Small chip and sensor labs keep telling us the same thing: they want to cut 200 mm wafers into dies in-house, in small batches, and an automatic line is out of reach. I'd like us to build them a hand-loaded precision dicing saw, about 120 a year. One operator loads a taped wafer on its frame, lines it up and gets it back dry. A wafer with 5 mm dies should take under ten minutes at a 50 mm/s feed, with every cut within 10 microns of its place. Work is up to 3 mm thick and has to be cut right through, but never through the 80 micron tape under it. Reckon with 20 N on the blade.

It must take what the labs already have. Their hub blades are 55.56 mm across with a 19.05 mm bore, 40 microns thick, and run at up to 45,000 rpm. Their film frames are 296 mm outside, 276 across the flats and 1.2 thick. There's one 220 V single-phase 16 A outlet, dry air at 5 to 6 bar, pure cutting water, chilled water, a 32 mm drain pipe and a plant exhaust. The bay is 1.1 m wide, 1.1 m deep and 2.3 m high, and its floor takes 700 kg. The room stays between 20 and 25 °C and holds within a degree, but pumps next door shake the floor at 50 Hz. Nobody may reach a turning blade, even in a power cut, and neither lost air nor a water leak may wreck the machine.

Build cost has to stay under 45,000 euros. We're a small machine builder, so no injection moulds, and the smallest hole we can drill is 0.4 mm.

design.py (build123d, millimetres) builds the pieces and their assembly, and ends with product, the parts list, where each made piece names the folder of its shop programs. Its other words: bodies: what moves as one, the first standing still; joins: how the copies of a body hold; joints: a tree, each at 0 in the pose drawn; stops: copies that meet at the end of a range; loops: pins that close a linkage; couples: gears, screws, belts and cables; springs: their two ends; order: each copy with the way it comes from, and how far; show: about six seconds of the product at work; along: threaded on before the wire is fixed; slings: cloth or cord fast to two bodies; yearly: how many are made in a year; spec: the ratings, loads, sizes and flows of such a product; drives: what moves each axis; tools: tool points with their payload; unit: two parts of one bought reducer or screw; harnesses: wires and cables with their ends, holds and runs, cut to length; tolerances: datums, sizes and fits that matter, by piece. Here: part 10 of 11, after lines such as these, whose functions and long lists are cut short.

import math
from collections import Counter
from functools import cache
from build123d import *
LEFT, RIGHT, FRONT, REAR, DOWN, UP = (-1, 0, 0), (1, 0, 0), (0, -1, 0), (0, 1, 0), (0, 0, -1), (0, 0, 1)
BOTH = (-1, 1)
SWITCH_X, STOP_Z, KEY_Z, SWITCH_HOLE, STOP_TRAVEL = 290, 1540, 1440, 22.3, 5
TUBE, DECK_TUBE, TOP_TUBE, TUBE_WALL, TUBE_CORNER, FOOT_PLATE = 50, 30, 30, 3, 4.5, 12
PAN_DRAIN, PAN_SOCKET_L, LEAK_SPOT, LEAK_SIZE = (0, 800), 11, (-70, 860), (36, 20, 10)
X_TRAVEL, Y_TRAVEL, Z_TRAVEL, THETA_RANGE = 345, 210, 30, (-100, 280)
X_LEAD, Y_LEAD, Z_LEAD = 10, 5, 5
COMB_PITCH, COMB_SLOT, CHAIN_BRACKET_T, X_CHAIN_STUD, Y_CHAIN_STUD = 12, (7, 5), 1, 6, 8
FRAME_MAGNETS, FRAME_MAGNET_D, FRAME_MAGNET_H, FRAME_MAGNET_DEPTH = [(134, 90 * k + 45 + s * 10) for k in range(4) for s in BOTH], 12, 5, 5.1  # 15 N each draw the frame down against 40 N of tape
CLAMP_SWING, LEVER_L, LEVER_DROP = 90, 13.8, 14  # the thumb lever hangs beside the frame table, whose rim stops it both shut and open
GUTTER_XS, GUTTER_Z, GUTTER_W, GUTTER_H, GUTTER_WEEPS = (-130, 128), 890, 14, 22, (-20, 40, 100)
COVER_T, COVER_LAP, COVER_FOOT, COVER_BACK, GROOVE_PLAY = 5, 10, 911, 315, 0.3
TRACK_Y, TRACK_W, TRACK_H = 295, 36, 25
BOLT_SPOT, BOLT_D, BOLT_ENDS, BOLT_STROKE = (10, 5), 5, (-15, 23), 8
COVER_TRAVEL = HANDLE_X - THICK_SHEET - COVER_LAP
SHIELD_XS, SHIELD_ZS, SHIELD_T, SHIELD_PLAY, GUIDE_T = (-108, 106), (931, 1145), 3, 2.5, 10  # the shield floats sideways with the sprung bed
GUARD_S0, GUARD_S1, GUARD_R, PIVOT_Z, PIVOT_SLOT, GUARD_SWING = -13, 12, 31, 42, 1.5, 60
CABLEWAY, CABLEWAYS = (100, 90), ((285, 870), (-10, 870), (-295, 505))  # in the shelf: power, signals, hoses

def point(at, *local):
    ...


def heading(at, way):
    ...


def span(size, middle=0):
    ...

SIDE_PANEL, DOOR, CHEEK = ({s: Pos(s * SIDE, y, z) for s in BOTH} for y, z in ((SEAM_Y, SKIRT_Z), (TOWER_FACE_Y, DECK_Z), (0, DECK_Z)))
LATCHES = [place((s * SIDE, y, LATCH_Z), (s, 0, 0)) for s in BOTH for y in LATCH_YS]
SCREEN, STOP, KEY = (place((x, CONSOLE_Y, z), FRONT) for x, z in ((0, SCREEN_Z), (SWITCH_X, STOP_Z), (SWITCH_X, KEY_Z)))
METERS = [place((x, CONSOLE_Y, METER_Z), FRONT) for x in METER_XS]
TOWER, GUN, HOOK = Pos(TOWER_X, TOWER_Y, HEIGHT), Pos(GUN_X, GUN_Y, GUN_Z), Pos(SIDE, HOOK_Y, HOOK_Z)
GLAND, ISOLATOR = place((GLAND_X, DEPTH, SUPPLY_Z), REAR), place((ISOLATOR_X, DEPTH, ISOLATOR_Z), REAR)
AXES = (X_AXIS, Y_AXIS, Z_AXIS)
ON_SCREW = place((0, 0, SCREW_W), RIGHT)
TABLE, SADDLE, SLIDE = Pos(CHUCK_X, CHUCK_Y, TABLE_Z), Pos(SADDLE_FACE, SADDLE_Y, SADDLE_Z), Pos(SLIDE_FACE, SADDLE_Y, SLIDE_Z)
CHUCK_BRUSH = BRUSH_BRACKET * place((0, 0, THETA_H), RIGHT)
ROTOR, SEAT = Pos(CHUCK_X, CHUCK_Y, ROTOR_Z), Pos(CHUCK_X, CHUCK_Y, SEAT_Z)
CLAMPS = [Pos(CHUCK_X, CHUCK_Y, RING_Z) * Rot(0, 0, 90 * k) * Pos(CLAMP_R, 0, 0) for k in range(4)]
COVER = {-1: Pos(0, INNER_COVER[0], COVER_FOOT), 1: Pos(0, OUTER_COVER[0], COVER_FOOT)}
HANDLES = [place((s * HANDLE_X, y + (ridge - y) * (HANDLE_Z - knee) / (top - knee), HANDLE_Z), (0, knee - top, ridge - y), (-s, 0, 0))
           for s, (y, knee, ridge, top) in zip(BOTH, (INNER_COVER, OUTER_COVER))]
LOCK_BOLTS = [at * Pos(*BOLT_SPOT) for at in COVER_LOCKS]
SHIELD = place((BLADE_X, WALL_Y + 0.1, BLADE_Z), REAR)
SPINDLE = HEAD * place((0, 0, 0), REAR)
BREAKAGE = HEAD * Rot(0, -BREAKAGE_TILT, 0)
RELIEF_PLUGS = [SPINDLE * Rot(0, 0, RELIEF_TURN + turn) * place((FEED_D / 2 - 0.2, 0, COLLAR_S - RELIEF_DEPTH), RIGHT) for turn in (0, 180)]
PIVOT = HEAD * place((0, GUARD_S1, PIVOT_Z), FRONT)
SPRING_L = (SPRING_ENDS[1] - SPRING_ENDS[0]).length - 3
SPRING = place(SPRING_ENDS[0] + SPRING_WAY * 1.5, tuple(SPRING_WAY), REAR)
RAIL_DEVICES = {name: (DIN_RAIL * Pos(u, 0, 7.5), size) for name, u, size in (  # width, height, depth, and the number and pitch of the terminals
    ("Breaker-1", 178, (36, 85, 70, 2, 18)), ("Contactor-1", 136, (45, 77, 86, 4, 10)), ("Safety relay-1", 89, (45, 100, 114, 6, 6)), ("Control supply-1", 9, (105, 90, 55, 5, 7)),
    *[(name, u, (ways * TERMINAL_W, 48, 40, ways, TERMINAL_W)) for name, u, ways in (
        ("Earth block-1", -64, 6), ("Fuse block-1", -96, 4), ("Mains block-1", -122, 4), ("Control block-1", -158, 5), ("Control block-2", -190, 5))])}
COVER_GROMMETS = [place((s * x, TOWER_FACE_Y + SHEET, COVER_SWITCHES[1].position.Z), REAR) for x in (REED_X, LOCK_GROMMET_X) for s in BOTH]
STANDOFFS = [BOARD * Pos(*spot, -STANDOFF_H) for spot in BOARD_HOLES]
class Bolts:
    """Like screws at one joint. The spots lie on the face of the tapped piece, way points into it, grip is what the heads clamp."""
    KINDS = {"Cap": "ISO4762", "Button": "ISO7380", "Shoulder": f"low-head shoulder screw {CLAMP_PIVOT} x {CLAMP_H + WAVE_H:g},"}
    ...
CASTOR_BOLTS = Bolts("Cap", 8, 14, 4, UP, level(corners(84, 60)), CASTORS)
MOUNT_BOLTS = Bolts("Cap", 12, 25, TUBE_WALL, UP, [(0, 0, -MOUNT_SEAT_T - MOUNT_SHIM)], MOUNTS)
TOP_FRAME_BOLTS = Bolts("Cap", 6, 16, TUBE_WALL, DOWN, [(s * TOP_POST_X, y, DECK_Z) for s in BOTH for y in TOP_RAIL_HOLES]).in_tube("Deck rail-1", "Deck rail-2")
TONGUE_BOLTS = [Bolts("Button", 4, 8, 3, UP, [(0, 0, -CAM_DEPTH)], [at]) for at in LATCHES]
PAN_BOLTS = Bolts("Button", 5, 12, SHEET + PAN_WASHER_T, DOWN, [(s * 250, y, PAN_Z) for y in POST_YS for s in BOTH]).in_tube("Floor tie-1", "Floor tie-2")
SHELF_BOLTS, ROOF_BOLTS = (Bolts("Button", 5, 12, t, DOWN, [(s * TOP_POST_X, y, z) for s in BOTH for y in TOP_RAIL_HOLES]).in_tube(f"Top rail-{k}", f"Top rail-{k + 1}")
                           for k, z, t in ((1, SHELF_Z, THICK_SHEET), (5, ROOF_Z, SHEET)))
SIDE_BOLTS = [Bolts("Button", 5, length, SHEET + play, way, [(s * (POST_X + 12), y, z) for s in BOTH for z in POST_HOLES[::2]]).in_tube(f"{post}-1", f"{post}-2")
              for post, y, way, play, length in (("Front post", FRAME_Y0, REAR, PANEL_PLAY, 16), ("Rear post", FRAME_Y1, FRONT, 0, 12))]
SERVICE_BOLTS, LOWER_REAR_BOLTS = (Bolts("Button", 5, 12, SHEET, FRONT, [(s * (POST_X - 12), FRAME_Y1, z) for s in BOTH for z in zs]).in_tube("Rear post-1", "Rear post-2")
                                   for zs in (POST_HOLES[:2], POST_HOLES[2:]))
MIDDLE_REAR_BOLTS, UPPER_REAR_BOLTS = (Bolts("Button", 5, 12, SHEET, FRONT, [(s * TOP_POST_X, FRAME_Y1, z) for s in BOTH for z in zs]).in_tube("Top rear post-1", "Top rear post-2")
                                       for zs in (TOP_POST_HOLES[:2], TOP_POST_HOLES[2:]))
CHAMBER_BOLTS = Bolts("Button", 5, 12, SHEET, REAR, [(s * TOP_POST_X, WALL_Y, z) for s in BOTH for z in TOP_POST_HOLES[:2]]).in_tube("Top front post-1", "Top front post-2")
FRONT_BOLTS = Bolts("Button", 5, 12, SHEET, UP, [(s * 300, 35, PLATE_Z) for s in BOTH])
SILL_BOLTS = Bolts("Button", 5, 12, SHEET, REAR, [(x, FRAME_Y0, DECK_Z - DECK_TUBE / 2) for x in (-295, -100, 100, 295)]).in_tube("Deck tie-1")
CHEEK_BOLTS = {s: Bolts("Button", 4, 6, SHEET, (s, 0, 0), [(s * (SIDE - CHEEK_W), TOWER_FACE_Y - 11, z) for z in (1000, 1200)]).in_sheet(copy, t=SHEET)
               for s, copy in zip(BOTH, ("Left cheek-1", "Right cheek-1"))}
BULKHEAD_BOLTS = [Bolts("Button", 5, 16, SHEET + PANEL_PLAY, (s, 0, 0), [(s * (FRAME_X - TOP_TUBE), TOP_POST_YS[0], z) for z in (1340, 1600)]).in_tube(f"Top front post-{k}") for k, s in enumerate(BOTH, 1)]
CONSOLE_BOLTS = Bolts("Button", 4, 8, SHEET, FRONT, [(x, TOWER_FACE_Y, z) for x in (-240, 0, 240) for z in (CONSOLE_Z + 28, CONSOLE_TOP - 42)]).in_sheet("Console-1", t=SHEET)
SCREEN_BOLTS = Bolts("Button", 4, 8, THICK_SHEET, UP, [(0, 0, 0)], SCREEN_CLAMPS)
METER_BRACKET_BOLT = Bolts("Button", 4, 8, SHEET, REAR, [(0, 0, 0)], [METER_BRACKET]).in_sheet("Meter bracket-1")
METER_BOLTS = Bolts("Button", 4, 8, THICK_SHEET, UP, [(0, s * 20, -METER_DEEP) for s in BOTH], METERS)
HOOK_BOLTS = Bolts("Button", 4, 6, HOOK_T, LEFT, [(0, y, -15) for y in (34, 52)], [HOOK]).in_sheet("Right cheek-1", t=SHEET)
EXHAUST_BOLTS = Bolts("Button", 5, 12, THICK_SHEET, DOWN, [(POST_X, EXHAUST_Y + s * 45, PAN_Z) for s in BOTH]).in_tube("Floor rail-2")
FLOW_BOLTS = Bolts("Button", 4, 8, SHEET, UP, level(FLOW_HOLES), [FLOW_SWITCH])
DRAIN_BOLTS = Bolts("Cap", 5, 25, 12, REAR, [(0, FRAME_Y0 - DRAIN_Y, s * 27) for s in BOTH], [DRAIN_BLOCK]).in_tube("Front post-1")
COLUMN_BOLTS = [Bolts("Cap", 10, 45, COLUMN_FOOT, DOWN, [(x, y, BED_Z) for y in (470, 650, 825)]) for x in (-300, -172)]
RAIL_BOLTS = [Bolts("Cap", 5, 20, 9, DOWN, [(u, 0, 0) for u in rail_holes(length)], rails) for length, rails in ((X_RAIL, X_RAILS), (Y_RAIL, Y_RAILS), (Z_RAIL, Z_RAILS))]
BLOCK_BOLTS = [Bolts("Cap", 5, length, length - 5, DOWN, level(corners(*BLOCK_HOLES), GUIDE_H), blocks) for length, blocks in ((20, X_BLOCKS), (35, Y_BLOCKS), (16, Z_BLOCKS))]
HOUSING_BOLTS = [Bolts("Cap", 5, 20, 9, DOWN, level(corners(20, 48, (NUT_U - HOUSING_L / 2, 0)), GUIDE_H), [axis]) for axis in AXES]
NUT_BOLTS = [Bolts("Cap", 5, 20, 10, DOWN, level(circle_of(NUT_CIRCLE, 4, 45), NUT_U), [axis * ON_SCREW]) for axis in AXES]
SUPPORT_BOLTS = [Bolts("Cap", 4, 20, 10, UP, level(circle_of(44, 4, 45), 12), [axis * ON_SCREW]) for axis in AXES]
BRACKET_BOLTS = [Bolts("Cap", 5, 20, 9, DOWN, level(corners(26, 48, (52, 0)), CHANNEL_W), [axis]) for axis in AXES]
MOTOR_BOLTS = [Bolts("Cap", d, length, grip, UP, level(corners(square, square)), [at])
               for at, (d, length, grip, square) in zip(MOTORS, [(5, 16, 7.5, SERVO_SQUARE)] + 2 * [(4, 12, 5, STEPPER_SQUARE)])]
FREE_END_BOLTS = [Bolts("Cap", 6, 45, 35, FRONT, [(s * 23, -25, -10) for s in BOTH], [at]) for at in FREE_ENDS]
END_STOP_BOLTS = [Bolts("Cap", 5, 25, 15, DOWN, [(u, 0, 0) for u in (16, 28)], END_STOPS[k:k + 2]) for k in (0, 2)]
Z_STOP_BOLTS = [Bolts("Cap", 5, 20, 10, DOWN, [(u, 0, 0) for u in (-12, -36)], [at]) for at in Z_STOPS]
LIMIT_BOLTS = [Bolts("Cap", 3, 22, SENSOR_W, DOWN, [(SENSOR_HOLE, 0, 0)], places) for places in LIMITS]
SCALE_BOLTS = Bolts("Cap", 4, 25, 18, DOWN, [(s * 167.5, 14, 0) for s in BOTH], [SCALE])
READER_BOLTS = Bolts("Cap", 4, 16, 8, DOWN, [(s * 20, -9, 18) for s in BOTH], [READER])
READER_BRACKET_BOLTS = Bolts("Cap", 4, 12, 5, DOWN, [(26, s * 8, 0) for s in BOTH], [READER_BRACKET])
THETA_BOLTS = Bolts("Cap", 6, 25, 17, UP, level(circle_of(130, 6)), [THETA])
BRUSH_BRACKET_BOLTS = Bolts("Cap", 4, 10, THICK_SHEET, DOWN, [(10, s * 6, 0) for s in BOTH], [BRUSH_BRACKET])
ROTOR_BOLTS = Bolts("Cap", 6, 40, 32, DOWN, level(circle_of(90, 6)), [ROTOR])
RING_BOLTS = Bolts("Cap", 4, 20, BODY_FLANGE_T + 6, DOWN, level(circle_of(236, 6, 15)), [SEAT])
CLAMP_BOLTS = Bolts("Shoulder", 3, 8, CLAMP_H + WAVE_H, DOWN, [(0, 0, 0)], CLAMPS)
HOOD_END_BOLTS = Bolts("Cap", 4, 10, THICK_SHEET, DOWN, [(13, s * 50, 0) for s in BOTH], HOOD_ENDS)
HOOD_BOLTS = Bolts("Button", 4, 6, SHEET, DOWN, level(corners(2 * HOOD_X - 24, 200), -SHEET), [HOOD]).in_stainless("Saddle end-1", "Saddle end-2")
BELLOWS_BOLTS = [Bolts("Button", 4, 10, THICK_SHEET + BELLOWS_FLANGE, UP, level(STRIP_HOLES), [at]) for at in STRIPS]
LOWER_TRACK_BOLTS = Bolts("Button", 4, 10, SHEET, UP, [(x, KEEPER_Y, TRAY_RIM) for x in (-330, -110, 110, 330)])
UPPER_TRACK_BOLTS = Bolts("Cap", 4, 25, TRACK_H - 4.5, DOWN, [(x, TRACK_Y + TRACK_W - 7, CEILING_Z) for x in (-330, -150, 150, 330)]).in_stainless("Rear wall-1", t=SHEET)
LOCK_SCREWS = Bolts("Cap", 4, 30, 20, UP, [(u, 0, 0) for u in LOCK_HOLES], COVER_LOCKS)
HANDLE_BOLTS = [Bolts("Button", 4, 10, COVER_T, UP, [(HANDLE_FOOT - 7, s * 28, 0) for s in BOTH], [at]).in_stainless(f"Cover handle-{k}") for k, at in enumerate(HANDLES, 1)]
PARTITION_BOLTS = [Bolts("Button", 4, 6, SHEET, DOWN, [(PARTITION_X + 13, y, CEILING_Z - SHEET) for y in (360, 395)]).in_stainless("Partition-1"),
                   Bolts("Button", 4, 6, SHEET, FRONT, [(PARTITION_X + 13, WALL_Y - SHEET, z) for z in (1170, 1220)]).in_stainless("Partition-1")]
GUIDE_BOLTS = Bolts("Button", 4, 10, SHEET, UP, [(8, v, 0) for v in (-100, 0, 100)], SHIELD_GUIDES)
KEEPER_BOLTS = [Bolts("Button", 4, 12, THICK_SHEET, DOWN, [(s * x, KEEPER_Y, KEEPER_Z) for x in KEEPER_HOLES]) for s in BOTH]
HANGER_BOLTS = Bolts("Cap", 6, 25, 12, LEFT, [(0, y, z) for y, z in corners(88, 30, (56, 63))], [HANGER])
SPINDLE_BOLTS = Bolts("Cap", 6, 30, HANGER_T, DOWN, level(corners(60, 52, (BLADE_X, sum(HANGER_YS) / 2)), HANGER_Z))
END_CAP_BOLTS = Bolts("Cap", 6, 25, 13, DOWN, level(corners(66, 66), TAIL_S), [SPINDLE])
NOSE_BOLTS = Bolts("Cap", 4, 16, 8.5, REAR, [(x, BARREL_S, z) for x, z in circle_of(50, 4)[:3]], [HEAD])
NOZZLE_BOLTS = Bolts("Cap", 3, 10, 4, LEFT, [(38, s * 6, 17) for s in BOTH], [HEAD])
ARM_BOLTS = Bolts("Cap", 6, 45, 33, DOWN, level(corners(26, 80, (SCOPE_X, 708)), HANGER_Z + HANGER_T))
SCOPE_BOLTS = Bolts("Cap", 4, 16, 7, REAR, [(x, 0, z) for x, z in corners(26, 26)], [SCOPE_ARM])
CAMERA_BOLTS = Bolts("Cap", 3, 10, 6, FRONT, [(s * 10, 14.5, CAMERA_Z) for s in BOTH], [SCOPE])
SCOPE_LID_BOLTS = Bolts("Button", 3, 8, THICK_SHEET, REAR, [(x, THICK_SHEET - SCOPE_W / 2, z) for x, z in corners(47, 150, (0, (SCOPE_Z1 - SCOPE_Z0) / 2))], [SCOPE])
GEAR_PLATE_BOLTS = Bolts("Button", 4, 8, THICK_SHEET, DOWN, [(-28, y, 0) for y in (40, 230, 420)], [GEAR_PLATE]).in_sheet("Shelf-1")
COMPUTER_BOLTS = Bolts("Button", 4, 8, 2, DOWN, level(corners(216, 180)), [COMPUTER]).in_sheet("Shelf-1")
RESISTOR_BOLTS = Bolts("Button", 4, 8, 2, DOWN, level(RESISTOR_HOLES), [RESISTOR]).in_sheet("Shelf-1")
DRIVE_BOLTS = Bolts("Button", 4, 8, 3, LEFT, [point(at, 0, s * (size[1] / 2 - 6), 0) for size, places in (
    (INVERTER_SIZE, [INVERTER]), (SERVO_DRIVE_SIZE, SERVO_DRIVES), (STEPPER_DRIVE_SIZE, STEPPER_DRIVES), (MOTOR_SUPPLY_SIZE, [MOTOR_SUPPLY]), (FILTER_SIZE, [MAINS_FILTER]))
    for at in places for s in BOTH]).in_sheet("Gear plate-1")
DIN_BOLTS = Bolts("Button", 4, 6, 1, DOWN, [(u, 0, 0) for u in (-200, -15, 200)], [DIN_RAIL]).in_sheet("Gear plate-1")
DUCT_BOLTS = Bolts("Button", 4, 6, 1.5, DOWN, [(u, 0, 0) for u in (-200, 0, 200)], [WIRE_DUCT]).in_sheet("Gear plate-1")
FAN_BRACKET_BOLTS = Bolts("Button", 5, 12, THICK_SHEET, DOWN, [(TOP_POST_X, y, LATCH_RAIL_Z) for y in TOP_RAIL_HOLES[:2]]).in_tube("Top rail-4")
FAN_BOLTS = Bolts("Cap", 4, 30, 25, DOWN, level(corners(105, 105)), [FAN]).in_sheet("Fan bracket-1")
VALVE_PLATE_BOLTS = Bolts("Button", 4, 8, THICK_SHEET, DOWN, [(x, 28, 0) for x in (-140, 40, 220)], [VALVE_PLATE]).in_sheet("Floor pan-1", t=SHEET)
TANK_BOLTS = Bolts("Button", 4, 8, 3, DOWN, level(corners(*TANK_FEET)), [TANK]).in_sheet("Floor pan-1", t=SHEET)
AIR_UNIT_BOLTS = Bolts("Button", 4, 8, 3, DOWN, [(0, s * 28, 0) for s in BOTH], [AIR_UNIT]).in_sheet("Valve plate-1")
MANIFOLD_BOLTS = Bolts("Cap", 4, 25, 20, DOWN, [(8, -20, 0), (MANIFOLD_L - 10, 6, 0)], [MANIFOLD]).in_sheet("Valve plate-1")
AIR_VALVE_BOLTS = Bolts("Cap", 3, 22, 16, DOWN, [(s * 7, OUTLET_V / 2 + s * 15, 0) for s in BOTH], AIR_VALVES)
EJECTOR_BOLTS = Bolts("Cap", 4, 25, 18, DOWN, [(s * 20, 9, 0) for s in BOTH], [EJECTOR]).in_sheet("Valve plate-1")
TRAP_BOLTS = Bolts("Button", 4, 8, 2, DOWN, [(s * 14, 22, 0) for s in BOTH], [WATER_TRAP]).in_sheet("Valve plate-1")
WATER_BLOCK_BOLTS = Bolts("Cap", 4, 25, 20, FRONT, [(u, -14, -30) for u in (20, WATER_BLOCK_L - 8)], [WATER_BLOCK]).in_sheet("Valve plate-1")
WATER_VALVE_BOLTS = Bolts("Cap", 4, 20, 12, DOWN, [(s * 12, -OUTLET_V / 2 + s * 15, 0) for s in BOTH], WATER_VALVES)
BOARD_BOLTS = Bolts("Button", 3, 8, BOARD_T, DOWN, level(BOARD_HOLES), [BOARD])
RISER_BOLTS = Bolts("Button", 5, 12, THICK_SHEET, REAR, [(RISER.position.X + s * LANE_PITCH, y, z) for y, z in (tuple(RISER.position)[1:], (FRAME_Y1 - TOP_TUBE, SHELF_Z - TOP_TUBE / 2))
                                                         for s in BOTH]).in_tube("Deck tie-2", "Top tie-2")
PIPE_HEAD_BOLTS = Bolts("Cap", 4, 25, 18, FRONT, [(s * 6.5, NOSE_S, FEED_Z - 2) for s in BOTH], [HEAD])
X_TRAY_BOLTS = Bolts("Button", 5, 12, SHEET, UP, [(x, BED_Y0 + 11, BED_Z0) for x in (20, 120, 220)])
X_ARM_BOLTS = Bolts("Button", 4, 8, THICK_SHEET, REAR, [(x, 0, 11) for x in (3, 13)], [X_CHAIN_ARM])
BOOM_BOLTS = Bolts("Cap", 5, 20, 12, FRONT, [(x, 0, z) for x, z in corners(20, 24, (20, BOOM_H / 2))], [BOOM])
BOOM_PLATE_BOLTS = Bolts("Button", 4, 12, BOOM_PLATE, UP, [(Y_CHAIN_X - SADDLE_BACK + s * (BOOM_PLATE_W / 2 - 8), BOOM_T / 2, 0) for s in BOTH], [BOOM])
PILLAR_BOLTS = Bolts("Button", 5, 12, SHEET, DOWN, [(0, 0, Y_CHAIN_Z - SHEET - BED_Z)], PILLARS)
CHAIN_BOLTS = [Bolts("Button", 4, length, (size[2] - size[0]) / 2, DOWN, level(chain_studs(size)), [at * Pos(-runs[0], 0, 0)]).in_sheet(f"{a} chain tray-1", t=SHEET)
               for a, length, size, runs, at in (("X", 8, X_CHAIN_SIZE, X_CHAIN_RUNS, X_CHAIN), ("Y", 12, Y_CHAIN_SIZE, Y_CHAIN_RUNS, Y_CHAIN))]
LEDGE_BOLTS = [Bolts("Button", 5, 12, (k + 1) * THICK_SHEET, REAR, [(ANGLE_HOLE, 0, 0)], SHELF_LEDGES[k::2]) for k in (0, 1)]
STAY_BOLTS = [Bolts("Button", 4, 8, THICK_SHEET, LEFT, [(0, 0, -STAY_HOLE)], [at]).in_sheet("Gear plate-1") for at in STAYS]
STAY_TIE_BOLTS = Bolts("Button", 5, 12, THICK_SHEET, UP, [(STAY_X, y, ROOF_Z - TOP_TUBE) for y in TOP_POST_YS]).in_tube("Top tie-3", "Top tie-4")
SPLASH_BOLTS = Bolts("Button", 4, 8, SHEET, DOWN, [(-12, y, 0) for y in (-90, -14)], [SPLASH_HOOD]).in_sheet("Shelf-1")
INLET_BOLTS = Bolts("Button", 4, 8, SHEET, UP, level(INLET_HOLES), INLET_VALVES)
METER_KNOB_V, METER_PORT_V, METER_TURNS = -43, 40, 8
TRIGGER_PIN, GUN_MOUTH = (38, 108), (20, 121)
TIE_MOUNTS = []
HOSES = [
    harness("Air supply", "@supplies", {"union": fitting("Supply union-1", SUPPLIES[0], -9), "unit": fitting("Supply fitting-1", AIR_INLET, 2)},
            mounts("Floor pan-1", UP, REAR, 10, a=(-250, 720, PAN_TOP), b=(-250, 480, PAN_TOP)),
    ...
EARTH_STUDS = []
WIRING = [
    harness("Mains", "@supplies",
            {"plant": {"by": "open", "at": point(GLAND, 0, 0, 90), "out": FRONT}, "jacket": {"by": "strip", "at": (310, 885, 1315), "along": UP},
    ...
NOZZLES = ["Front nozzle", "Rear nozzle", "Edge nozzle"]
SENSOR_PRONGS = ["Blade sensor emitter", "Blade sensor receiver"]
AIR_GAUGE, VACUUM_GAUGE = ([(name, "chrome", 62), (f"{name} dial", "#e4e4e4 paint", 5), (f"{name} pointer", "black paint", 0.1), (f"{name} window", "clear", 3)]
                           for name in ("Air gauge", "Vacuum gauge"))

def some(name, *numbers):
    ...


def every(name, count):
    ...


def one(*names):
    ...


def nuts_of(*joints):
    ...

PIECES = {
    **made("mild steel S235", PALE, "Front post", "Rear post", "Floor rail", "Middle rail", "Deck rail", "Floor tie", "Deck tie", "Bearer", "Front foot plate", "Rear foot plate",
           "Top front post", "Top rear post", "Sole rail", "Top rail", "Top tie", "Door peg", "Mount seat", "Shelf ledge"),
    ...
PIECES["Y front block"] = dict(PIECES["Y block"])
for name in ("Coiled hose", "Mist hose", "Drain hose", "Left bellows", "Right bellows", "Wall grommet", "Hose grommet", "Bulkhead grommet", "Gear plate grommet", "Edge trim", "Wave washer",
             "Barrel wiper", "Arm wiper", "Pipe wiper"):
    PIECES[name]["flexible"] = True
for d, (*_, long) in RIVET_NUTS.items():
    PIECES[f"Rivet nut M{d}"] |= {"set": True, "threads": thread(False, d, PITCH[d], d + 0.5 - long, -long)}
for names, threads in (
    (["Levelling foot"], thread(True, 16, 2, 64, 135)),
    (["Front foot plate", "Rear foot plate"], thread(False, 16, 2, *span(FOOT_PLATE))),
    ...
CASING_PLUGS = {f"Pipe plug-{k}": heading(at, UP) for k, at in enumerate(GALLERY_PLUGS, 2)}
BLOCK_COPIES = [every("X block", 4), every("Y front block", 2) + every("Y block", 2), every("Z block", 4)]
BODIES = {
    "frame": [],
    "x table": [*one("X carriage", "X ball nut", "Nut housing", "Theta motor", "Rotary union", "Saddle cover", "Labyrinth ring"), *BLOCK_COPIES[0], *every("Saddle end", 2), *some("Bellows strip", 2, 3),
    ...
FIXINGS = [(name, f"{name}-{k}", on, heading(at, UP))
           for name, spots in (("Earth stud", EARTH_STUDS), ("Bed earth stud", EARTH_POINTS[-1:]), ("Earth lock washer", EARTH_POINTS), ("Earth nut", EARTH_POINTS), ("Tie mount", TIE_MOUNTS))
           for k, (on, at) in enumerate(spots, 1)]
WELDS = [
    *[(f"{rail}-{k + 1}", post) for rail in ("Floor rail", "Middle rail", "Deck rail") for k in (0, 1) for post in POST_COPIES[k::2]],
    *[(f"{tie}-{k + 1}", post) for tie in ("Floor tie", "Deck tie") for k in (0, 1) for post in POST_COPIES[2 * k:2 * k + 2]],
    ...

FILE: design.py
PRESSED = [
    *[pair for bolts in Bolts.every for pair in bolts.nuts.items() if bolts.wall < TUBE_WALL],  # clinched, like the studs and standoffs: the sheet flows into their grooves
    *[(stud, "Sill-1") for stud in every("Panel stud", 2)], *[(dowel, "X base-1") for dowel in every("Column dowel", 2)], *[(peg, "Frame table-1") for peg in every("Frame pin", 2)],
    *[(dowel, "Z carriage-1") for dowel in every("Hanger dowel", 2)], *[(dowel, "X carriage-1") for dowel in every("Theta dowel", 2)],
    *[(post, "Gear plate-1") for post in every("Standoff", len(STANDOFFS))],
    *zip(every("X chain comb", 2) + one("Y chain comb"), one("X chain tray", "X chain arm", "Y chain tray")),
    *[(peg, "Upper track-1") for peg in every("Cover catch pin", 2)],
    ("Chuck pin-1", "Chuck support-1"), ("Guard stop pin-1", "Fixed guard-1"), ("Spring post-1", "Fixed guard-1"), ("Spring post-2", "Hinged guard-1"),
    ("Front air bearing-1", "Spindle casing-1"), ("Rear air bearing-1", "Spindle casing-1"),  # their bores are lapped in line once they are in
    ("Spindle stator-1", "Cooling jacket-1"), ("Spindle rotor-1", "Spindle shaft-1"),  # shrink fits
    ("Free support ring-1", "X ball screw-1"), ("Free support ring-2", "Y ball screw-1"),
    ("Mist hose-1", "Mist spigot-1"), ("Mist hose-1", "Exhaust socket-1"), ("Drain hose-1", "Drain spigot-1"), ("Drain hose-1", "Drain elbow-1"),  # stretched on, under clips
    ("Coiled hose-1", "Blow gun-1"), ("Coiled hose-1", "Hose union-1"), ("Rinse tube-1", "Hose union-2"), ("Curtain union-1", "Air curtain pipe-1"),
    ("Feed union-1", "Feed pipe-1"), ("Condensate collector-1", "Supply union-2"),  # push-in collets, which let go
]
CLAMPED = [
    *[(hub, f"{a} {shaft}-1") for a, hub in zip("XYZ", ("Servo coupling-1", *every("Stepper coupling", 2))) for shaft in ("ball screw", "motor shaft")],
    *[(f"{hose} clip-{k}", f"{hose}-1") for hose in ("Mist hose", "Drain hose") for k in (1, 2)],
    *zip(every("Bellows runner", 2), every("Coaming side", 2)),
]
JOINS = [
    *[[*pair, "weld"] for pair in WELDS], *[[*pair, "press"] for pair in PRESSED], *[[*pair, "clamp"] for pair in CLAMPED],
    *[[*pair, "stake"] for bolts in Bolts.every for pair in bolts.nuts.items() if bolts.wall == TUBE_WALL],  # blind rivet nuts, upset by pulling on their thread
    *[[nozzle, "Nozzle block-1", "solder"] for nozzle in one(*NOZZLES)],  # silver brazed with a torch
    *[[prong, "Sensor holder-1", "glue"] for prong in one(*SENSOR_PRONGS)],
    *[[f"Latch case-{k + 1}", door, "snap"] for k, door in enumerate(2 * one("Left door") + 2 * one("Right door"))],
    *[[ring, "Rear wall-1", "snap"] for ring in one("Wall grommet", "Hose grommet")], *[[trim, "Shelf-1", "snap"] for trim in every("Edge trim", len(CABLEWAYS))],
    *[[f"Tie mount-{k}", on, "glue"] for k, (on, _) in enumerate(TIE_MOUNTS, 1)], *[[foot, "Console-1", "glue"] for foot in every("Console foot", 2)], ["Gear plate grommet-1", "Gear plate-1", "snap"],
    *[[device, "DIN rail-1", "snap"] for device in RAIL_DEVICES], ["Duct lid-1", "Wire duct-1", "snap"], ["Switch block-1", "Main switch-1", "snap"], ["Door filter-1", "Left door-1", "glue"],
    *[[ring, "Bulkhead-1", "snap"] for ring in every("Bulkhead grommet", len(COVER_GROMMETS))], *[[f"Earth stud-{k}", on, "weld"] for k, (on, _) in enumerate(EARTH_STUDS, 1)],
    ["Stem seal-1", "Chuck support-1", "press"],  # the O-ring is squeezed into the bore
    *[[*pair, "glue"] for pair in zip(every("Cover magnet", 2) + every("Door magnet", 2), one("Left cover", "Right cover", "Left door", "Right door"))],
    ["Suction plate-1", "Chuck body-1", "glue"], ["Screen glass-1", "Touch screen-1", "glue"], ["Drain pipe-1", "Drain block-1", "glue"], *[[fitting, "Drain pipe-1", "glue"] for fitting in one("Drain socket", "Drain elbow")],
    *[[ring, "Splash shield-1", "snap"] for ring in BODIES["shield"][1:]],
    *[[f"{gauge} {part}-1", f"{gauge}-1", "glue"] for gauge in ("Air gauge", "Vacuum gauge") for part in ("dial", "pointer", "window")],
    *[[*pair, "glue"] for pair in zip(every("Cover bead", 2), one("Left cover", "Right cover"))], *[[pot, "Frame table-1", "glue"] for pot in every("Frame magnet", len(FRAME_MAGNETS))],
    ["Blow gun-1", "Gun hook-1", "linked"],  # it hangs by its eye and lifts off
    ["Key ring-1", "Key-1", "linked"], ["Spare key-1", "Key ring-1", "linked"],
]


def joint(name, kind, on, moves, at, way=UP, reach=None, **more):
    return {"name": name, "type": kind, "on": on, "moves": moves, "at": point(at, 0, 0, 0), "axis": heading(at, way), **({"range": reach} if reach else {}), **more}


LOCKS = ("left lock", "right lock")
JOINTS = [
    joint("x axis", "slide", "frame", "x table", TABLE, RIGHT, (-X_TRAVEL, 0)),
    joint("theta", "hinge", "x table", "chuck", ROTOR, UP, THETA_RANGE),
    joint("y axis", "slide", "frame", "y slide", SADDLE, REAR, (-Y_TRAVEL, 0)),
    joint("z axis", "slide", "y slide", "z slide", SLIDE, UP, (-Z_TRAVEL, 0)),
    joint("spindle", "hinge", "z slide", "spindle", SPINDLE),
    *[joint(f"{a} screw", "hinge", on, f"{a} screw", axis * ON_SCREW) for a, on, axis in zip("xyz", ("frame", "frame", "y slide"), AXES)],
    joint("guard", "hinge", "z slide", "guard", PIVOT, UP, (0, GUARD_SWING)),
    joint("shield", "slide", "frame", "shield", SHIELD, REAR, (-Z_TRAVEL, 0)),
    # The covers stay where they are left by their weight on the level tracks
    joint("left cover", "slide", "frame", "left cover", COVER[-1], RIGHT, (0, COVER_TRAVEL), holds_by="hand", after={"left lock": BOLT_STROKE}),
    joint("right cover", "slide", "frame", "right cover", COVER[1], LEFT, (0, COVER_TRAVEL), holds_by="hand", after={"right lock": BOLT_STROKE}),
    *[joint(lock, "slide", "frame", lock, at, DOWN, (0, BOLT_STROKE)) for lock, at in zip(LOCKS, LOCK_BOLTS)],
    joint("left door", "slide", "frame", "left door", DOOR[-1], LEFT, (0, 120), comes_out=True, after={"latch 1": 90, "latch 2": 90}),
    joint("right door", "slide", "frame", "right door", DOOR[1], RIGHT, (0, 120), comes_out=True, after={"latch 3": 90, "latch 4": 90}),
    *[joint(f"latch {k + 1}", "hinge", ("left door", "right door")[k // 2], f"latch {k + 1}", at, (DOWN, UP, UP, DOWN)[k], (0, 90), holds_by=[f"Latch case-{k + 1}", f"Latch cam-{k + 1}"])
      for k, at in enumerate(LATCHES)],
    *[joint(f"clamp {k}", "hinge", "chuck", f"clamp {k}", at, UP, (0, CLAMP_SWING), holds_by=[f"Wave washer-{k}", f"Frame clamp-{k}"]) for k, at in enumerate(CLAMPS, 1)],
    *[joint(f"flow knob {k}", "hinge", "frame", f"flow knob {k}", at * Pos(0, METER_KNOB_V, 0), UP, span(360 * METER_TURNS), holds_by=[f"Flowmeter-{k}", f"Flowmeter knob-{k}"])
      for k, at in enumerate(METERS, 1)],  # the needles also rise on their threads
    joint("stop button", "slide", "frame", "stop button", STOP, DOWN, (0, STOP_TRAVEL), holds_by=one("Emergency stop switch", "Emergency stop button")),
    joint("key", "hinge", "frame", "key", KEY, DOWN, (0, 90), holds_by=one("Key switch", "Key")),  # it stays at off and at on, half way; from reset its spring returns it
    joint("main switch", "hinge", "frame", "main switch", ISOLATOR, DOWN, (0, 90), holds_by=one("Main switch", "Main switch knob")),
    joint("trigger", "hinge", "frame", "trigger", GUN * Pos(0, *TRIGGER_PIN), LEFT, (0, 5), holds_by="hand"),  # the spring of the gun's valve returns it
]


def put(copies, way=None, travel=60, **more):
    copies = [copies] if isinstance(copies, str) else copies
    copies = [copy if copy[0] == "@" or copy.rpartition("-")[2].isdigit() else f"{copy}-1" for copy in copies]
    return {"put": copies, **({"from": way, "travel": travel} if way else {}), **more}


def fit(*joints, via=(), clear=2, **more):
    """A step for each joint's screws; via: their further way out where they can't be brought straight in."""
    return [put(bolts.copies, path=[Vector(bolts.out) * (bolts.length + clear), *via], **more) if via else put(bolts.copies, bolts.out, bolts.length + clear) for bolts in joints]


def rivet(*joints):
    """A step for each joint's rivet nuts, which are set after painting."""
    return [put(nuts_of(bolts), bolts.out, 15) for bolts in joints]


def group(name, *steps):
    return {"group": name, "steps": list(steps)}


def axis_steps(k):
    """Rails, bearing bracket, screw, coupling and motor of one axis."""
    a, n = "XYZ"[k], k + 1
    ahead, back, up = (heading(AXES[k], way) for way in (RIGHT, LEFT, UP))
    bracket, hub, housing = (("Servo bracket-1", "Servo coupling-1", "Nut housing-1"), ("Stepper bracket-1", "Stepper coupling-1", "Nut housing-2"),
                             ("Stepper bracket-2", "Stepper coupling-2", "Z nut housing-1"))[k]
    steps = [
        put(every(f"{a} rail", 2), up), *fit(RAIL_BOLTS[k]), put(BLOCK_COPIES[k], ahead, 260),
        group(f"{a} drive", put(bracket), put([f"Fixed support-{n}", f"Fixed support rings-{n}"], back), *fit(SUPPORT_BOLTS[k]),
              group(f"{a} screw", put([f"{a} ball screw", f"{a} ball nut"]), put(housing, back, 460), *fit(NUT_BOLTS[k]), put(f"Grease nipple-{n}", back)), put(f"@{a} screw", back, 80),
              *[put([f"Free support-{n}", f"Free support ring-{n}"], back)] * (k < 2)),
        put(f"@{a} drive", up, 100), *fit(BRACKET_BOLTS[k], *FREE_END_BOLTS[k:k + 1]),
        put(hub, ahead, 200), put([f"{a} motor", f"{a} motor shaft"], ahead, 180), *fit(MOTOR_BOLTS[k]),
    ]
    for m, way in ((2 * k + 1, back), (2 * k + 2, ahead)) * (k < 2):
        steps += [group(f"stop {m}", put(f"End stop-{m}"), put(f"Buffer-{m}", way, 20)), put(f"@stop {m}", up)]
    return steps + [put(some("Limit sensor", 2 * k + 1, 2 * k + 2), up)] + fit(*END_STOP_BOLTS[k:k + 1], LIMIT_BOLTS[k])


def fix(*pieces, via=None):
    """The steps that put tie mounts, and earth studs (masked when the piece is coated), on pieces or copies; via: the way out of those that face across it."""
    steps = {}
    for name, copy, on, way in FIXINGS:
        if on in pieces or on.rpartition("-")[0] in pieces:
            steps.setdefault((name, way), []).append(copy)
    return [put(copies, path=[Vector(way) * 12, via]) if via and not Vector(way).dot(Vector(via)) else put(copies, way, 12) for (_, way), copies in steps.items()]


def chain_steps(k):
    a = "XY"[k]
    return group(f"{a} chain", put(f"{a} chain tray"), put(nuts_of(CHAIN_BOLTS[k]), DOWN), put([f"{a} drag chain", f"{a} chain bracket"], UP),
                 *fit(CHAIN_BOLTS[k], via=[((-200, 0, 0), (0, 200, 0))[k]], clear=10), put(f"{a} chain comb-1", UP, 20))


def handle_steps(k, cover):
    return group(cover.lower(), put(cover), put(f"Cover magnet-{k + 1}", UP), put(f"Cover bead-{k + 1}", (FRONT, REAR)[k], 10),
                 group(f"handle {k + 1}", put(f"Cover handle-{k + 1}"), put(nuts_of(HANDLE_BOLTS[k]), path=[heading(HANDLES[k], move) for move in ((0, 0, 5), (60, 0, 0))])),
                 put(f"@handle {k + 1}", heading(HANDLES[k], UP)), *fit(HANDLE_BOLTS[k]))

def keeper_steps(k, **more):
    return [put(f"Cover keeper-{k + 1}", path=[(0, 0, 20), (0, -80, 0)], **more), *fit(KEEPER_BOLTS[k], via=[(0, -80, 0)], clear=10, **more)]


ORDER = [
    put("Front post-1"), put(["Floor rail-1", "Middle rail-1", "Deck rail-1"], REAR), put("Rear post-1", REAR),
    put([*every("Floor tie", 2), *every("Deck tie", 2), *every("Bearer", 2)], RIGHT), put(["Front post-2", "Rear post-2"], RIGHT), put(["Floor rail-2", "Middle rail-2", "Deck rail-2"], RIGHT),
    put([*every("Front foot plate", 2), *every("Rear foot plate", 2)], DOWN), put(every("Mount seat", 4), UP),
    *[step for k in range(1, 5) for step in (put([f"Castor fork-{k}", f"Castor wheel-{k}"], DOWN),
                                             group(f"foot {k}", put([f"Levelling foot-{k}", f"Foot pad-{k}"]), put(f"Foot nut-{k}", UP)), put(f"@foot {k}", DOWN))],
    *rivet(TOP_FRAME_BOLTS, PAN_BOLTS, *SIDE_BOLTS, SERVICE_BOLTS, LOWER_REAR_BOLTS, SILL_BOLTS, EXHAUST_BOLTS, DRAIN_BOLTS), *fix("Front post", "Rear post"),
    *fit(CASTOR_BOLTS), *fix("Deck tie"), *fix("Bearer", via=(0, 0, 400)), *fix("Middle rail", "Deck rail", via=(60, 0, 0)),
    group("bed", put("X base"), put([*every("Isolator", 4), *every("Snubber", 4)], DOWN), put(every("Column dowel", 2), UP), *fix("X base"), *axis_steps(0),
          group("table", put("X carriage"), put(["Rotary union", "Rotary union stem"], UP), put("Stem seal", UP, 30), put("Pipe plug", LEFT), put(every("Theta dowel", 2), UP),
                put(["Theta motor", "Theta rotor"], UP, 140), *fit(THETA_BOLTS), put("Brush bracket", UP), *fit(BRUSH_BRACKET_BOLTS), *fix("Brush bracket"),
                put("Chuck brush nut", UP), put("Chuck brush", heading(CHUCK_BRUSH, UP), 30)),
          put("@table", UP), *fit(BLOCK_BOLTS[0], HOUSING_BOLTS[0]), put("Vacuum elbow", UP),
          group("column", put("Y base"), *fix("Y base"), *axis_steps(1), put(["Scale", "Scale reader"], RIGHT), *fit(SCALE_BOLTS), put(every("Grease port seal", 2), RIGHT),
                put("Y carriage", RIGHT), *fit(BLOCK_BOLTS[1], HOUSING_BOLTS[1]), put("Grease nipple-4", DOWN, 20), put("Grease nipple-5", UP, 20),
                put("Reader bracket", RIGHT, 80), *fit(READER_BOLTS, READER_BRACKET_BOLTS), *fix("Y carriage"), *axis_steps(2), put("Z carriage", RIGHT), *fit(BLOCK_BOLTS[2], HOUSING_BOLTS[2]),
                *[step for k, way, back in ((1, UP, DOWN), (2, DOWN, UP)) for step in (group(f"z stop {k}", put(f"Z stop-{k}"), put(f"Buffer-{k + 4}", back, 20)), put(f"@z stop {k}", way))],
                *fit(*Z_STOP_BOLTS), put(every("Hanger dowel", 2), RIGHT), put("Spindle hanger", RIGHT), *fit(HANGER_BOLTS), put("Lead gland", REAR)),
          put("@column", UP), *fit(COLUMN_BOLTS[0], via=[(-80, 0, 0)]), *fit(COLUMN_BOLTS[1], via=[(300, 0, 0)])),
    put(every("Mount shim", 4), UP), put("@bed", UP, 300), *fit(MOUNT_BOLTS, clear=TUBE), put(every("Snubber nut", 4), DOWN),
    group("chain arm", put("X chain arm"), put("X chain comb-2", DOWN)), put("@chain arm", path=[(0, -5, 0), (0, 0, -30), (0, -200, 0)]), *fit(X_ARM_BOLTS, via=[(0, 0, 100)]),
    chain_steps(0), put("@X chain", path=[(0, 0, -20), (0, -200, 0)]), *fit(X_TRAY_BOLTS, via=[(0, -200, 0)]),
    put("Chain nut-1", path=[(0, 0, 4.3), (0, 10, 0), (0, 0, 100)]), put("Chain nut-2", UP),
    group("top frame", put("Top front post-1"), put(["Sole rail-1", *some("Top rail", 1, 3, 5)], REAR), put("Top rear post-1", REAR), put(every("Top tie", 4), RIGHT),
          put(["Top front post-2", "Top rear post-2"], RIGHT), put(["Sole rail-2", *some("Top rail", 2, 4, 6)], RIGHT),
          put(some("Shelf ledge", 1, 2), REAR), put(some("Shelf ledge", 3, 4), FRONT), *fix("Top tie-2", via=(0, 0, -500)), *fix("Top rail", "Top front post")),
    put("@top frame", UP, 500), 
    *[put(TOP_FRAME_BOLTS.copies[3 * k:3 * k + 3], path=[(0, 0, 2 * TOP_TUBE), (s * 100, 0, 0)]) for k, s in enumerate(BOTH)],
    *rivet(SHELF_BOLTS, ROOF_BOLTS, MIDDLE_REAR_BOLTS, UPPER_REAR_BOLTS, CHAMBER_BOLTS, *BULKHEAD_BOLTS, FAN_BRACKET_BOLTS, RISER_BOLTS, STAY_TIE_BOLTS),
    group("wet chamber", put("Tray"), put(every("Coaming end", 2), UP, 120), put(every("Coaming side", 2), UP, 120), put("Drain spigot", DOWN), put("Mist spigot", REAR), put("Mist baffle", UP, 100),
          put(every("Bellows runner", 2), UP, 120),
          put("Rear wall", UP), put("Chamber side-1", LEFT), put("Chamber side-2", RIGHT), put("Gutter", REAR), put(nuts_of(UPPER_TRACK_BOLTS), DOWN, 10), *fix("Rear wall"),
          group("shield", put("Splash shield"), put(BODIES["shield"][1:], REAR, 20)), put("@shield", REAR), put(every("Shield guide", 2), path=[(0, 0, GUTTER_H), (0, 60, 0)]), *fit(GUIDE_BOLTS)),
    put("@wet chamber", path=[(0, 0, 85), (0, -45, 0), (0, 0, 35), (0, -480, 0)]), *fit(CHAMBER_BOLTS), put(["Wall grommet", "Hose grommet"], REAR, 20),
    *[step for k in (1, 2) for step in (group(f"saddle end {k}", put(f"Saddle end-{k}"), put(nuts_of(HOOD_BOLTS)[2 * k - 2:2 * k], DOWN, 10)), put(f"@saddle end {k}", path=[(0, 0, 145), (0, -450, 0)]))],
    *fit(HOOD_END_BOLTS, via=[(0, -450, 0)], clear=150), put(["Left bellows", "Right bellows"], UP, 100), put(every("Bellows strip", 4), UP, 100),
    *fit(*BELLOWS_BOLTS, via=[(0, 0, 100), (0, -400, 0)], clear=21),
    group("saddle cover", put("Saddle cover"), put("Labyrinth ring", UP)), put("@saddle cover", UP, 100), *fit(HOOD_BOLTS, via=[(0, -400, 0)], clear=30),
    group("chuck support", put("Chuck support"), put(["Chuck pin", "Chuck seal"], UP)), put("@chuck support", UP, 100), *fit(ROTOR_BOLTS),
    group("chuck", put("Chuck body"), put("Suction plate", UP)), put("@chuck", UP),
    group("frame table", put("Frame table"), put([*every("Frame pin", 2), *every("Frame magnet", len(FRAME_MAGNETS))], UP), put(every("Frame clamp", 4), UP), put(every("Wave washer", 4), UP), *fit(CLAMP_BOLTS)),
    put("@frame table", UP), *fit(RING_BOLTS, via=[(0, -450, 0)], clear=10),
    group("spindle", put("Spindle casing"), *[put([plug for plug, out in CASING_PLUGS.items() if out == way], way, 10) for way in dict.fromkeys(CASING_PLUGS.values())],
          group("rear bearing", put("Rear air bearing"), *[put(f"Bearing plug-{k}", heading(at, UP), 10) for k, at in enumerate(RELIEF_PLUGS, 1)]),
          put("Front air bearing", FRONT, 80), put("@rear bearing", REAR, 200), put("Spindle shaft", REAR, 440), put("Thrust spacer", REAR, 120),
          put("Thrust plate", REAR, 120), group("jacket", put("Cooling jacket"), put("Jacket seal-1", FRONT, 15), put("Jacket seal-2", REAR, 15)), put("@jacket", REAR, 120),
          put(["Spindle stator", "Spindle rotor"], REAR, 120),  # beforehand the stator is shrunk into the jacket, and the rotor onto the shaft and balanced with it
          put("Spindle end cap", REAR), *fit(END_CAP_BOLTS),
          put([*every("Brush", 2), "Motor socket", "Hall socket", "Silencer"], REAR), put(every("Head fitting", 3), RIGHT), put("Nose cap", FRONT)),
    put("@spindle", REAR, 640), *fit(SPINDLE_BOLTS), put("Microscope arm", REAR, 600), *fit(ARM_BOLTS), put("Arm gland", REAR), put("Purge elbow", UP),
    *[step for k, pipe in enumerate(("Lead pipe", "Feed pipe"), 1) for step in (group(pipe.lower(), put(pipe), put(f"Feed pipe seal-{k}", FRONT, 10)), put(f"@{pipe.lower()}", FRONT, 400))],
    put("Feed pipe set screw", UP), put("Feed union", REAR),
    put(every("Chain pillar", 2), UP), chain_steps(1), put("@Y chain", UP), *fit(PILLAR_BOLTS, via=[(0, 200, 0)], clear=8),
    group("boom", put("Chain boom"), put("Y chain plate", DOWN), *fit(BOOM_PLATE_BOLTS), *fix("Chain boom")), put("@boom", path=[(0, 0, Y_CHAIN_STUD + 1), (0, 200, 0)]),
    *fit(BOOM_BOLTS), put(some("Chain nut", 3, 4), UP),
    put("Cable riser", path=[(0, -5, 0), (0, 0, 1250)]), *fit(RISER_BOLTS),
    group("fixed guard", put("Fixed guard"), put(["Guard stop pin", "Spring post-1"], FRONT), put("Pipe head", REAR), *fit(PIPE_HEAD_BOLTS), put("Pipe head fitting", UP)),
    put("@fixed guard", FRONT), *fit(NOSE_BOLTS),
    put("Blade flange", FRONT), put("Flange nut", FRONT),
    group("hinged guard", put("Nozzle block"), put(NOZZLES, DOWN, 20), put("Hinged guard", UP), *fit(NOZZLE_BOLTS), put(["Spring post-2", "Nozzle elbow"], FRONT)),
    put("Hub blade", FRONT), put("Hub nut", FRONT), put("@hinged guard", RIGHT, 58), put("Guard pivot", FRONT), put("Guard spring", FRONT),
    group("blade sensor", put("Sensor holder"), put(["Sensor nut", *SENSOR_PRONGS], heading(BREAKAGE, UP))), put("@blade sensor", heading(BREAKAGE, UP)), put("Sensor set screw", FRONT),
    group("partition", put("Partition"), *[put(nuts_of(bolts), bolts.way, 10) for bolts in PARTITION_BOLTS],
          put("Air curtain pipe", RIGHT), put("Curtain plug", FRONT), put("Hose union-2", LEFT), put("Union nut-6", RIGHT)),
    put("@partition", FRONT, 420), *fit(*PARTITION_BOLTS), put("Rinse tube", LEFT, 20), put("Curtain union", REAR),
    put("Microscope housing", FRONT), *fit(SCOPE_BOLTS), put("Camera", FRONT), *fit(CAMERA_BOLTS, via=[(60, 0, 0), (0, -420, 0)], clear=10),
    put("Microscope lid", FRONT), *fit(SCOPE_LID_BOLTS), put("Ring light", DOWN, 20),
    group("drain outlet", put("Drain block"), put(every("Drain block sleeve", 2), REAR), put("Drain pipe", LEFT, 120), put("Drain elbow", RIGHT)), put("@drain outlet", FRONT), *fit(DRAIN_BOLTS),
    put("Exhaust bracket", RIGHT), *fit(EXHAUST_BOLTS), put("Exhaust socket", RIGHT),
    put("Drain hose clip-1", DOWN, 40), put("Drain hose clip-2", UP), put("Mist hose clip-1", REAR), put("Mist hose clip-2", LEFT), put(["Drain hose", "Mist hose"], in_place="threaded"),
    group("floor pan", put("Floor pan"), put("Pan side-1", LEFT), put("Pan side-2", RIGHT), put(["Pan drain socket", *nuts_of(VALVE_PLATE_BOLTS, TANK_BOLTS)], DOWN), *fix("Floor pan"), put("Leak sensor", UP)),
    put("@floor pan", path=[(0, 0, PAN_SOCKET_L + 2), (0, -920, 0)]), put("Pan drain plug", DOWN, 20), put(every("Pan washer", 4), UP, 25), *fit(PAN_BOLTS, via=[(0, -950, 0)], clear=20),
    group("reservoir", put("Air reservoir"), put(["Check valve", "Final filter"], FRONT), put("Air fitting-12", FRONT), put("Bearing air switch", UP), put("Reservoir drain", DOWN)),
    put("@reservoir", path=[(0, 0, 20), (100, 0, 0), (0, 620, 0)]), *fit(TANK_BOLTS, via=[(0, 40, 0), (0, 0, 260), (0, 500, 0)], clear=22),
    group("air manifold", put("Air manifold"), put("Air nipple", LEFT), put("Air unit", LEFT), put("Supply fitting-1", LEFT), put("Vacuum nipple", RIGHT), put("Water trap", RIGHT),
          put("Air fitting-11", RIGHT), put(every("Air fitting", 6), REAR), put(some("Air fitting", 7, 8), DOWN), put(["Air pressure switch", "Vacuum switch"], UP),
          put(["Curtain restrictor", "Release restrictor"], FRONT), put(every("Air valve", 4), FRONT), *fit(AIR_VALVE_BOLTS)),
    group("valves", put("Valve plate"), put(nuts_of(AIR_UNIT_BOLTS, MANIFOLD_BOLTS, TRAP_BOLTS, EJECTOR_BOLTS), REAR), put(nuts_of(WATER_BLOCK_BOLTS), FRONT),
          put("@air manifold", FRONT), put("Ejector", FRONT), put("Water manifold", REAR), *fit(AIR_UNIT_BOLTS, MANIFOLD_BOLTS, TRAP_BOLTS, EJECTOR_BOLTS, WATER_BLOCK_BOLTS),
          put("Air fitting-9", path=[(-15, 0, 0), (0, -100, 0)]), put("Supply fitting-2", path=[(-15, 0, 0), (0, 100, 0)]), put("Air fitting-10", UP, 15),
          put(every("Water valve", 2), REAR), *fit(WATER_VALVE_BOLTS, via=[(0, 0, 48), (0, 100, 0)]),
          put("Water nipple", REAR), put("Flow switch-2", REAR), put(every("Water fitting", 2), REAR), *fix("Valve plate")),
    put("@valves", path=[(0, 0, 22), (0, -320, 0)]), *fit(VALVE_PLATE_BOLTS, via=[(0, 700, 0)], clear=22),
    group("shelf", put("Shelf"), put(nuts_of(GEAR_PLATE_BOLTS, COMPUTER_BOLTS, RESISTOR_BOLTS, SPLASH_BOLTS), DOWN), put(every("Edge trim", len(CABLEWAYS)), UP), *fix("Shelf")),
    put("@shelf", path=[(0, 0, 6), (800, 0, 0)]), *fit(SHELF_BOLTS),
    *fix("Top tie-1", via=(0, -100, 0)), *fix("Top tie-4"), *fix("Top rear post-1", via=(-60, 0, 0)), *fix("Top rear post-2", via=(60, 0, 0)),
    group("switchgear", put("Gear plate"), put(nuts_of(DRIVE_BOLTS, DIN_BOLTS, DUCT_BOLTS), LEFT), *[put(nuts_of(bolts), bolts.way, 10) for bolts in STAY_BOLTS],
          *fix("Gear plate"), put("Gear plate grommet", RIGHT, 20),
          put(every("Standoff", len(STANDOFFS)), RIGHT), put("Interface board", LEFT), *fit(BOARD_BOLTS),
          put(["Spindle inverter", *every("Servo drive", 2), *every("Stepper drive", 2), "Stepper supply", "Mains filter", "DIN rail", "Wire duct"], RIGHT),
          *fit(DRIVE_BOLTS, DIN_BOLTS, DUCT_BOLTS), put(list(RAIL_DEVICES), RIGHT)),
    put(["@switchgear"], UP, 420), put(["Computer", "Braking resistor"], UP, 420), *fit(GEAR_PLATE_BOLTS, *LEDGE_BOLTS, COMPUTER_BOLTS, RESISTOR_BOLTS),
    put(every("Gear plate stay", 2), LEFT), *fit(*STAY_BOLTS), *[put(screw, path=[(0, 0, -14), (0, s * 100, 0)]) for screw, s in zip(STAY_TIE_BOLTS.copies, BOTH)],
    group("fan", put("Fan bracket"), put(nuts_of(FAN_BOLTS), RIGHT), put("Fan", LEFT), *fit(FAN_BOLTS)), put("@fan", RIGHT), *fit(FAN_BRACKET_BOLTS, via=[(-40, 0, 0), (0, 0, 300)]),
    put("Lower track", path=[(0, 0, 25), (0, -100, 0)]), *fit(LOWER_TRACK_BOLTS),
    group("surround", put("Sill"), put("Left cheek", LEFT), put("Right cheek", RIGHT), put(every("Panel stud", 2), UP, 20), put(nuts_of(CHEEK_BOLTS[-1]), LEFT, 10),
          put(nuts_of(CHEEK_BOLTS[1]), RIGHT, 10), put(nuts_of(HOOK_BOLTS), LEFT, 30), put("Gun hook", RIGHT), *fit(HOOK_BOLTS)),
    group("right side", put("Right side panel"), *fix("Right side panel"), put("Hose union", RIGHT), put("Union nut-1", LEFT)), put("@right side", RIGHT),
    group("left side", put("Left side panel"), *fix("Left side panel")), put("@left side", LEFT),
    put(some("Panel spacer", 1, 2, 3), RIGHT, 50), put(some("Panel spacer", 4, 5, 6), LEFT, 50), *fit(*SIDE_BOLTS),
    put("@surround", FRONT, 400), *fit(SILL_BOLTS),
    *fit(*CHEEK_BOLTS.values(), via=[(0, -450, 0)], clear=24),
    handle_steps(0, "Left cover"), put("@left cover", UP, 400), handle_steps(1, "Right cover"), put("@right cover", UP, 400),
    *keeper_steps(0), *keeper_steps(1, aside=dict.fromkeys(BODIES["right cover"], (2 - COVER_TRAVEL, 0, 0))),
    group("upper track", put("Upper track"), put(every("Cover switch", 2), REAR), *[put([f"Cover lock-{k}", f"Cover lock bolt-{k}"], REAR) for k in (1, 2)], *fit(LOCK_SCREWS)),
    put("@upper track", path=[(0, COVER_BACK - TRACK_Y + 0.2, 0), (0, 0, 200)]), *fit(UPPER_TRACK_BOLTS), put(every("Cover catch pin", 2), UP, 30),
    group("console", put("Console"), put("Console end-1", LEFT), put("Console end-2", RIGHT),
          *[put(nuts_of(CONSOLE_BOLTS)[k::2], path=[(0, -20, 0), (0, 0, rise), (0, 60, 0)]) for k, rise in enumerate((40, -40))],
          put(["Touch screen", "Screen glass"], FRONT), put(every("Screen clamp", 4), REAR, 100), *fit(SCREEN_BOLTS),
          *[put([name for name, *_ in gauge], FRONT) for gauge in (AIR_GAUGE, VACUUM_GAUGE)], put(every("Console foot", 2), DOWN),
          put("Stop legend", FRONT), put(["Emergency stop switch", "Emergency stop button"], FRONT), put(["Key switch", "Key"], FRONT),
          put([*every("Gauge nut", 2), *every("Panel nut", 2)], REAR, 100),
          group("flowmeters", put("Meter bracket"), put(nuts_of(METER_BRACKET_BOLT), REAR), *[put([f"Flowmeter-{k}", f"Flowmeter knob-{k}"], FRONT) for k in (1, 2)], *fit(METER_BOLTS)),
          put("@flowmeters", REAR, 130), *fit(METER_BRACKET_BOLT), *fix("Console"), put("Bulkhead", REAR), *fit(CONSOLE_BOLTS), *fix("Bulkhead")),
    put("@console", path=[(0, -26.5, 0), (0, 0, 460)]), put(some("Panel spacer", 7, 8, 9, 10), REAR, 30), *fit(*BULKHEAD_BOLTS),
    put("Splash hood", path=[(0, 0, 125), (0, 160, 0), (0, 0, 300)]), *fit(SPLASH_BOLTS, via=[(-200, 0, 0)], clear=22),
    put(every("Bulkhead grommet", len(COVER_GROMMETS)), REAR, 20), put("Duct lid", RIGHT, 20),
    put("Spare key", FRONT), put("Key ring", in_place="threaded"),
    *[step for n, door, way, inside, numbers in ((1, "Left door", LEFT, RIGHT, (1, 2)), (2, "Right door", RIGHT, LEFT, (3, 4))) for step in (
        put(f"Door switch-{n}", way), put(f"Door switch nut-{n}", way),
        group(door.lower(), put(door), put([f"Door magnet-{n}", *some("Door peg", *numbers), *["Door filter"] * (n == 1)], inside), *fix(door),
              *[put([f"Latch case-{k}", f"Latch cam-{k}"], way) for k in numbers]),
        put(f"@{door.lower()}", way, 80),
        put(some("Latch tongue", *numbers), path=[Vector(inside) * 15, (0, 0, 300)]))],
    *fit(*TONGUE_BOLTS),  # the tongues go on at the bench, and are turned shut once the door hangs
    group("roof", put("Roof"), *fix("Roof"), put(["Tower base", "Green lens", "Amber lens", "Red lens", *every("Tower ring", 2), "Tower cap"], UP), put("Panel nut-3", DOWN)), put("@roof", UP), *fit(ROOF_BOLTS),
    group("supplies", put("Service plate"), *fix("Service plate"), put([*every("Supply union", 2), "Cooling union", "Mains gland"], REAR), put(some("Union nut", 2, 3, 4, 5), FRONT),
          put(["Condensate collector", *every("Inlet valve", 2)], FRONT), *fit(INLET_BOLTS), put(["Supply fitting-3", "Cooling fitting-1"], REAR), put(["Supply fitting-4", "Cooling fitting-2"], FRONT),
          group("flow switch", put("Flow switch"), put("Cooling elbow-1", LEFT), put("Cooling elbow-2", RIGHT)), put("@flow switch", FRONT), *fit(FLOW_BOLTS)),
    put("@supplies", REAR), group("lower rear", put("Lower rear panel"), *fix("Lower rear panel")), put("@lower rear", REAR),
    group("middle rear", put("Middle rear panel"), *fix("Middle rear panel")), put("@middle rear", REAR),
    group("upper rear", put("Upper rear panel"), *fix("Upper rear panel"), put(["Main switch", "Main switch knob"], REAR), put("Panel nut-4", FRONT), put("Switch block", FRONT)), put("@upper rear", REAR),
    *fit(SERVICE_BOLTS, LOWER_REAR_BOLTS, MIDDLE_REAR_BOLTS, UPPER_REAR_BOLTS),
    group("front panel", put("Front panel"), *fix("Front panel")), put("@front panel", path=[(0, 0, -5.5), (0, -80, 0)]), *fit(FRONT_BOLTS), put("Drain socket", LEFT),
    put(["Blow gun", "Gun trigger", "Gun nozzle"], path=[(0, 0, 10.25), (0, 25, 0), (60, 0, 0)]), put("Coiled hose", in_place="threaded"),
]

product = {
    "name": "precision dicing saw",
    "yearly": 120,
    "pieces": PIECES,
    "bodies": BODIES,
    "joins": JOINS,
    "joints": JOINTS,
    "stops": [
        *[{"joint": name, "at": at, "between": [moving, f"Buffer-{2 * k + n}"]}
          for k, (name, moving, travel) in enumerate((("x axis", "Nut housing-1", X_TRAVEL), ("y axis", "Nut housing-2", Y_TRAVEL), ("z axis", "Z carriage-1", Z_TRAVEL))) for n, at in ((1, 0), (2, -travel))],
        {"joint": "guard", "at": 0, "between": one("Hinged guard", "Fixed guard")},
        {"joint": "guard", "at": GUARD_SWING, "between": one("Hinged guard", "Guard stop pin")},
        *[{"joint": f"clamp {k}", "at": at, "between": [f"Frame clamp-{k}", "Frame table-1"]} for k in range(1, 5) for at in (0, CLAMP_SWING)],
        {"joint": "left cover", "at": 0, "between": ["Left cover-1", "Chamber side-1"]},
        {"joint": "left cover", "at": COVER_TRAVEL, "between": ["Cover handle-1", "Right cover-1"]},
        {"joint": "right cover", "at": 0, "between": ["Right cover-1", "Chamber side-2"]},
        {"joint": "right cover", "at": COVER_TRAVEL, "between": ["Right cover-1", "Cover handle-1"]},
    ],
    "couples": [{"follows": f"{a.lower()} screw", "drive": f"{a.lower()} axis", "ratio": -360 / lead, "between": one(f"{a} ball screw", f"{a} ball nut"), "unit": True}
                for a, lead in zip("XYZ", (X_LEAD, Y_LEAD, Z_LEAD))],
    "loops": [{"between": ["z slide", "shield"], "at": point(SHIELD, 0, 0, SHIELD_T / 2), "axis": RIGHT, "type": "slot", "along": REAR}],  # the barrel slides through the shield and lifts it
    "springs": [{"copy": "Guard spring-1", "from": ["z slide", point(SPRING, 0, 0, 0)], "to": ["guard", point(SPRING, 0, 0, SPRING_L)]}],
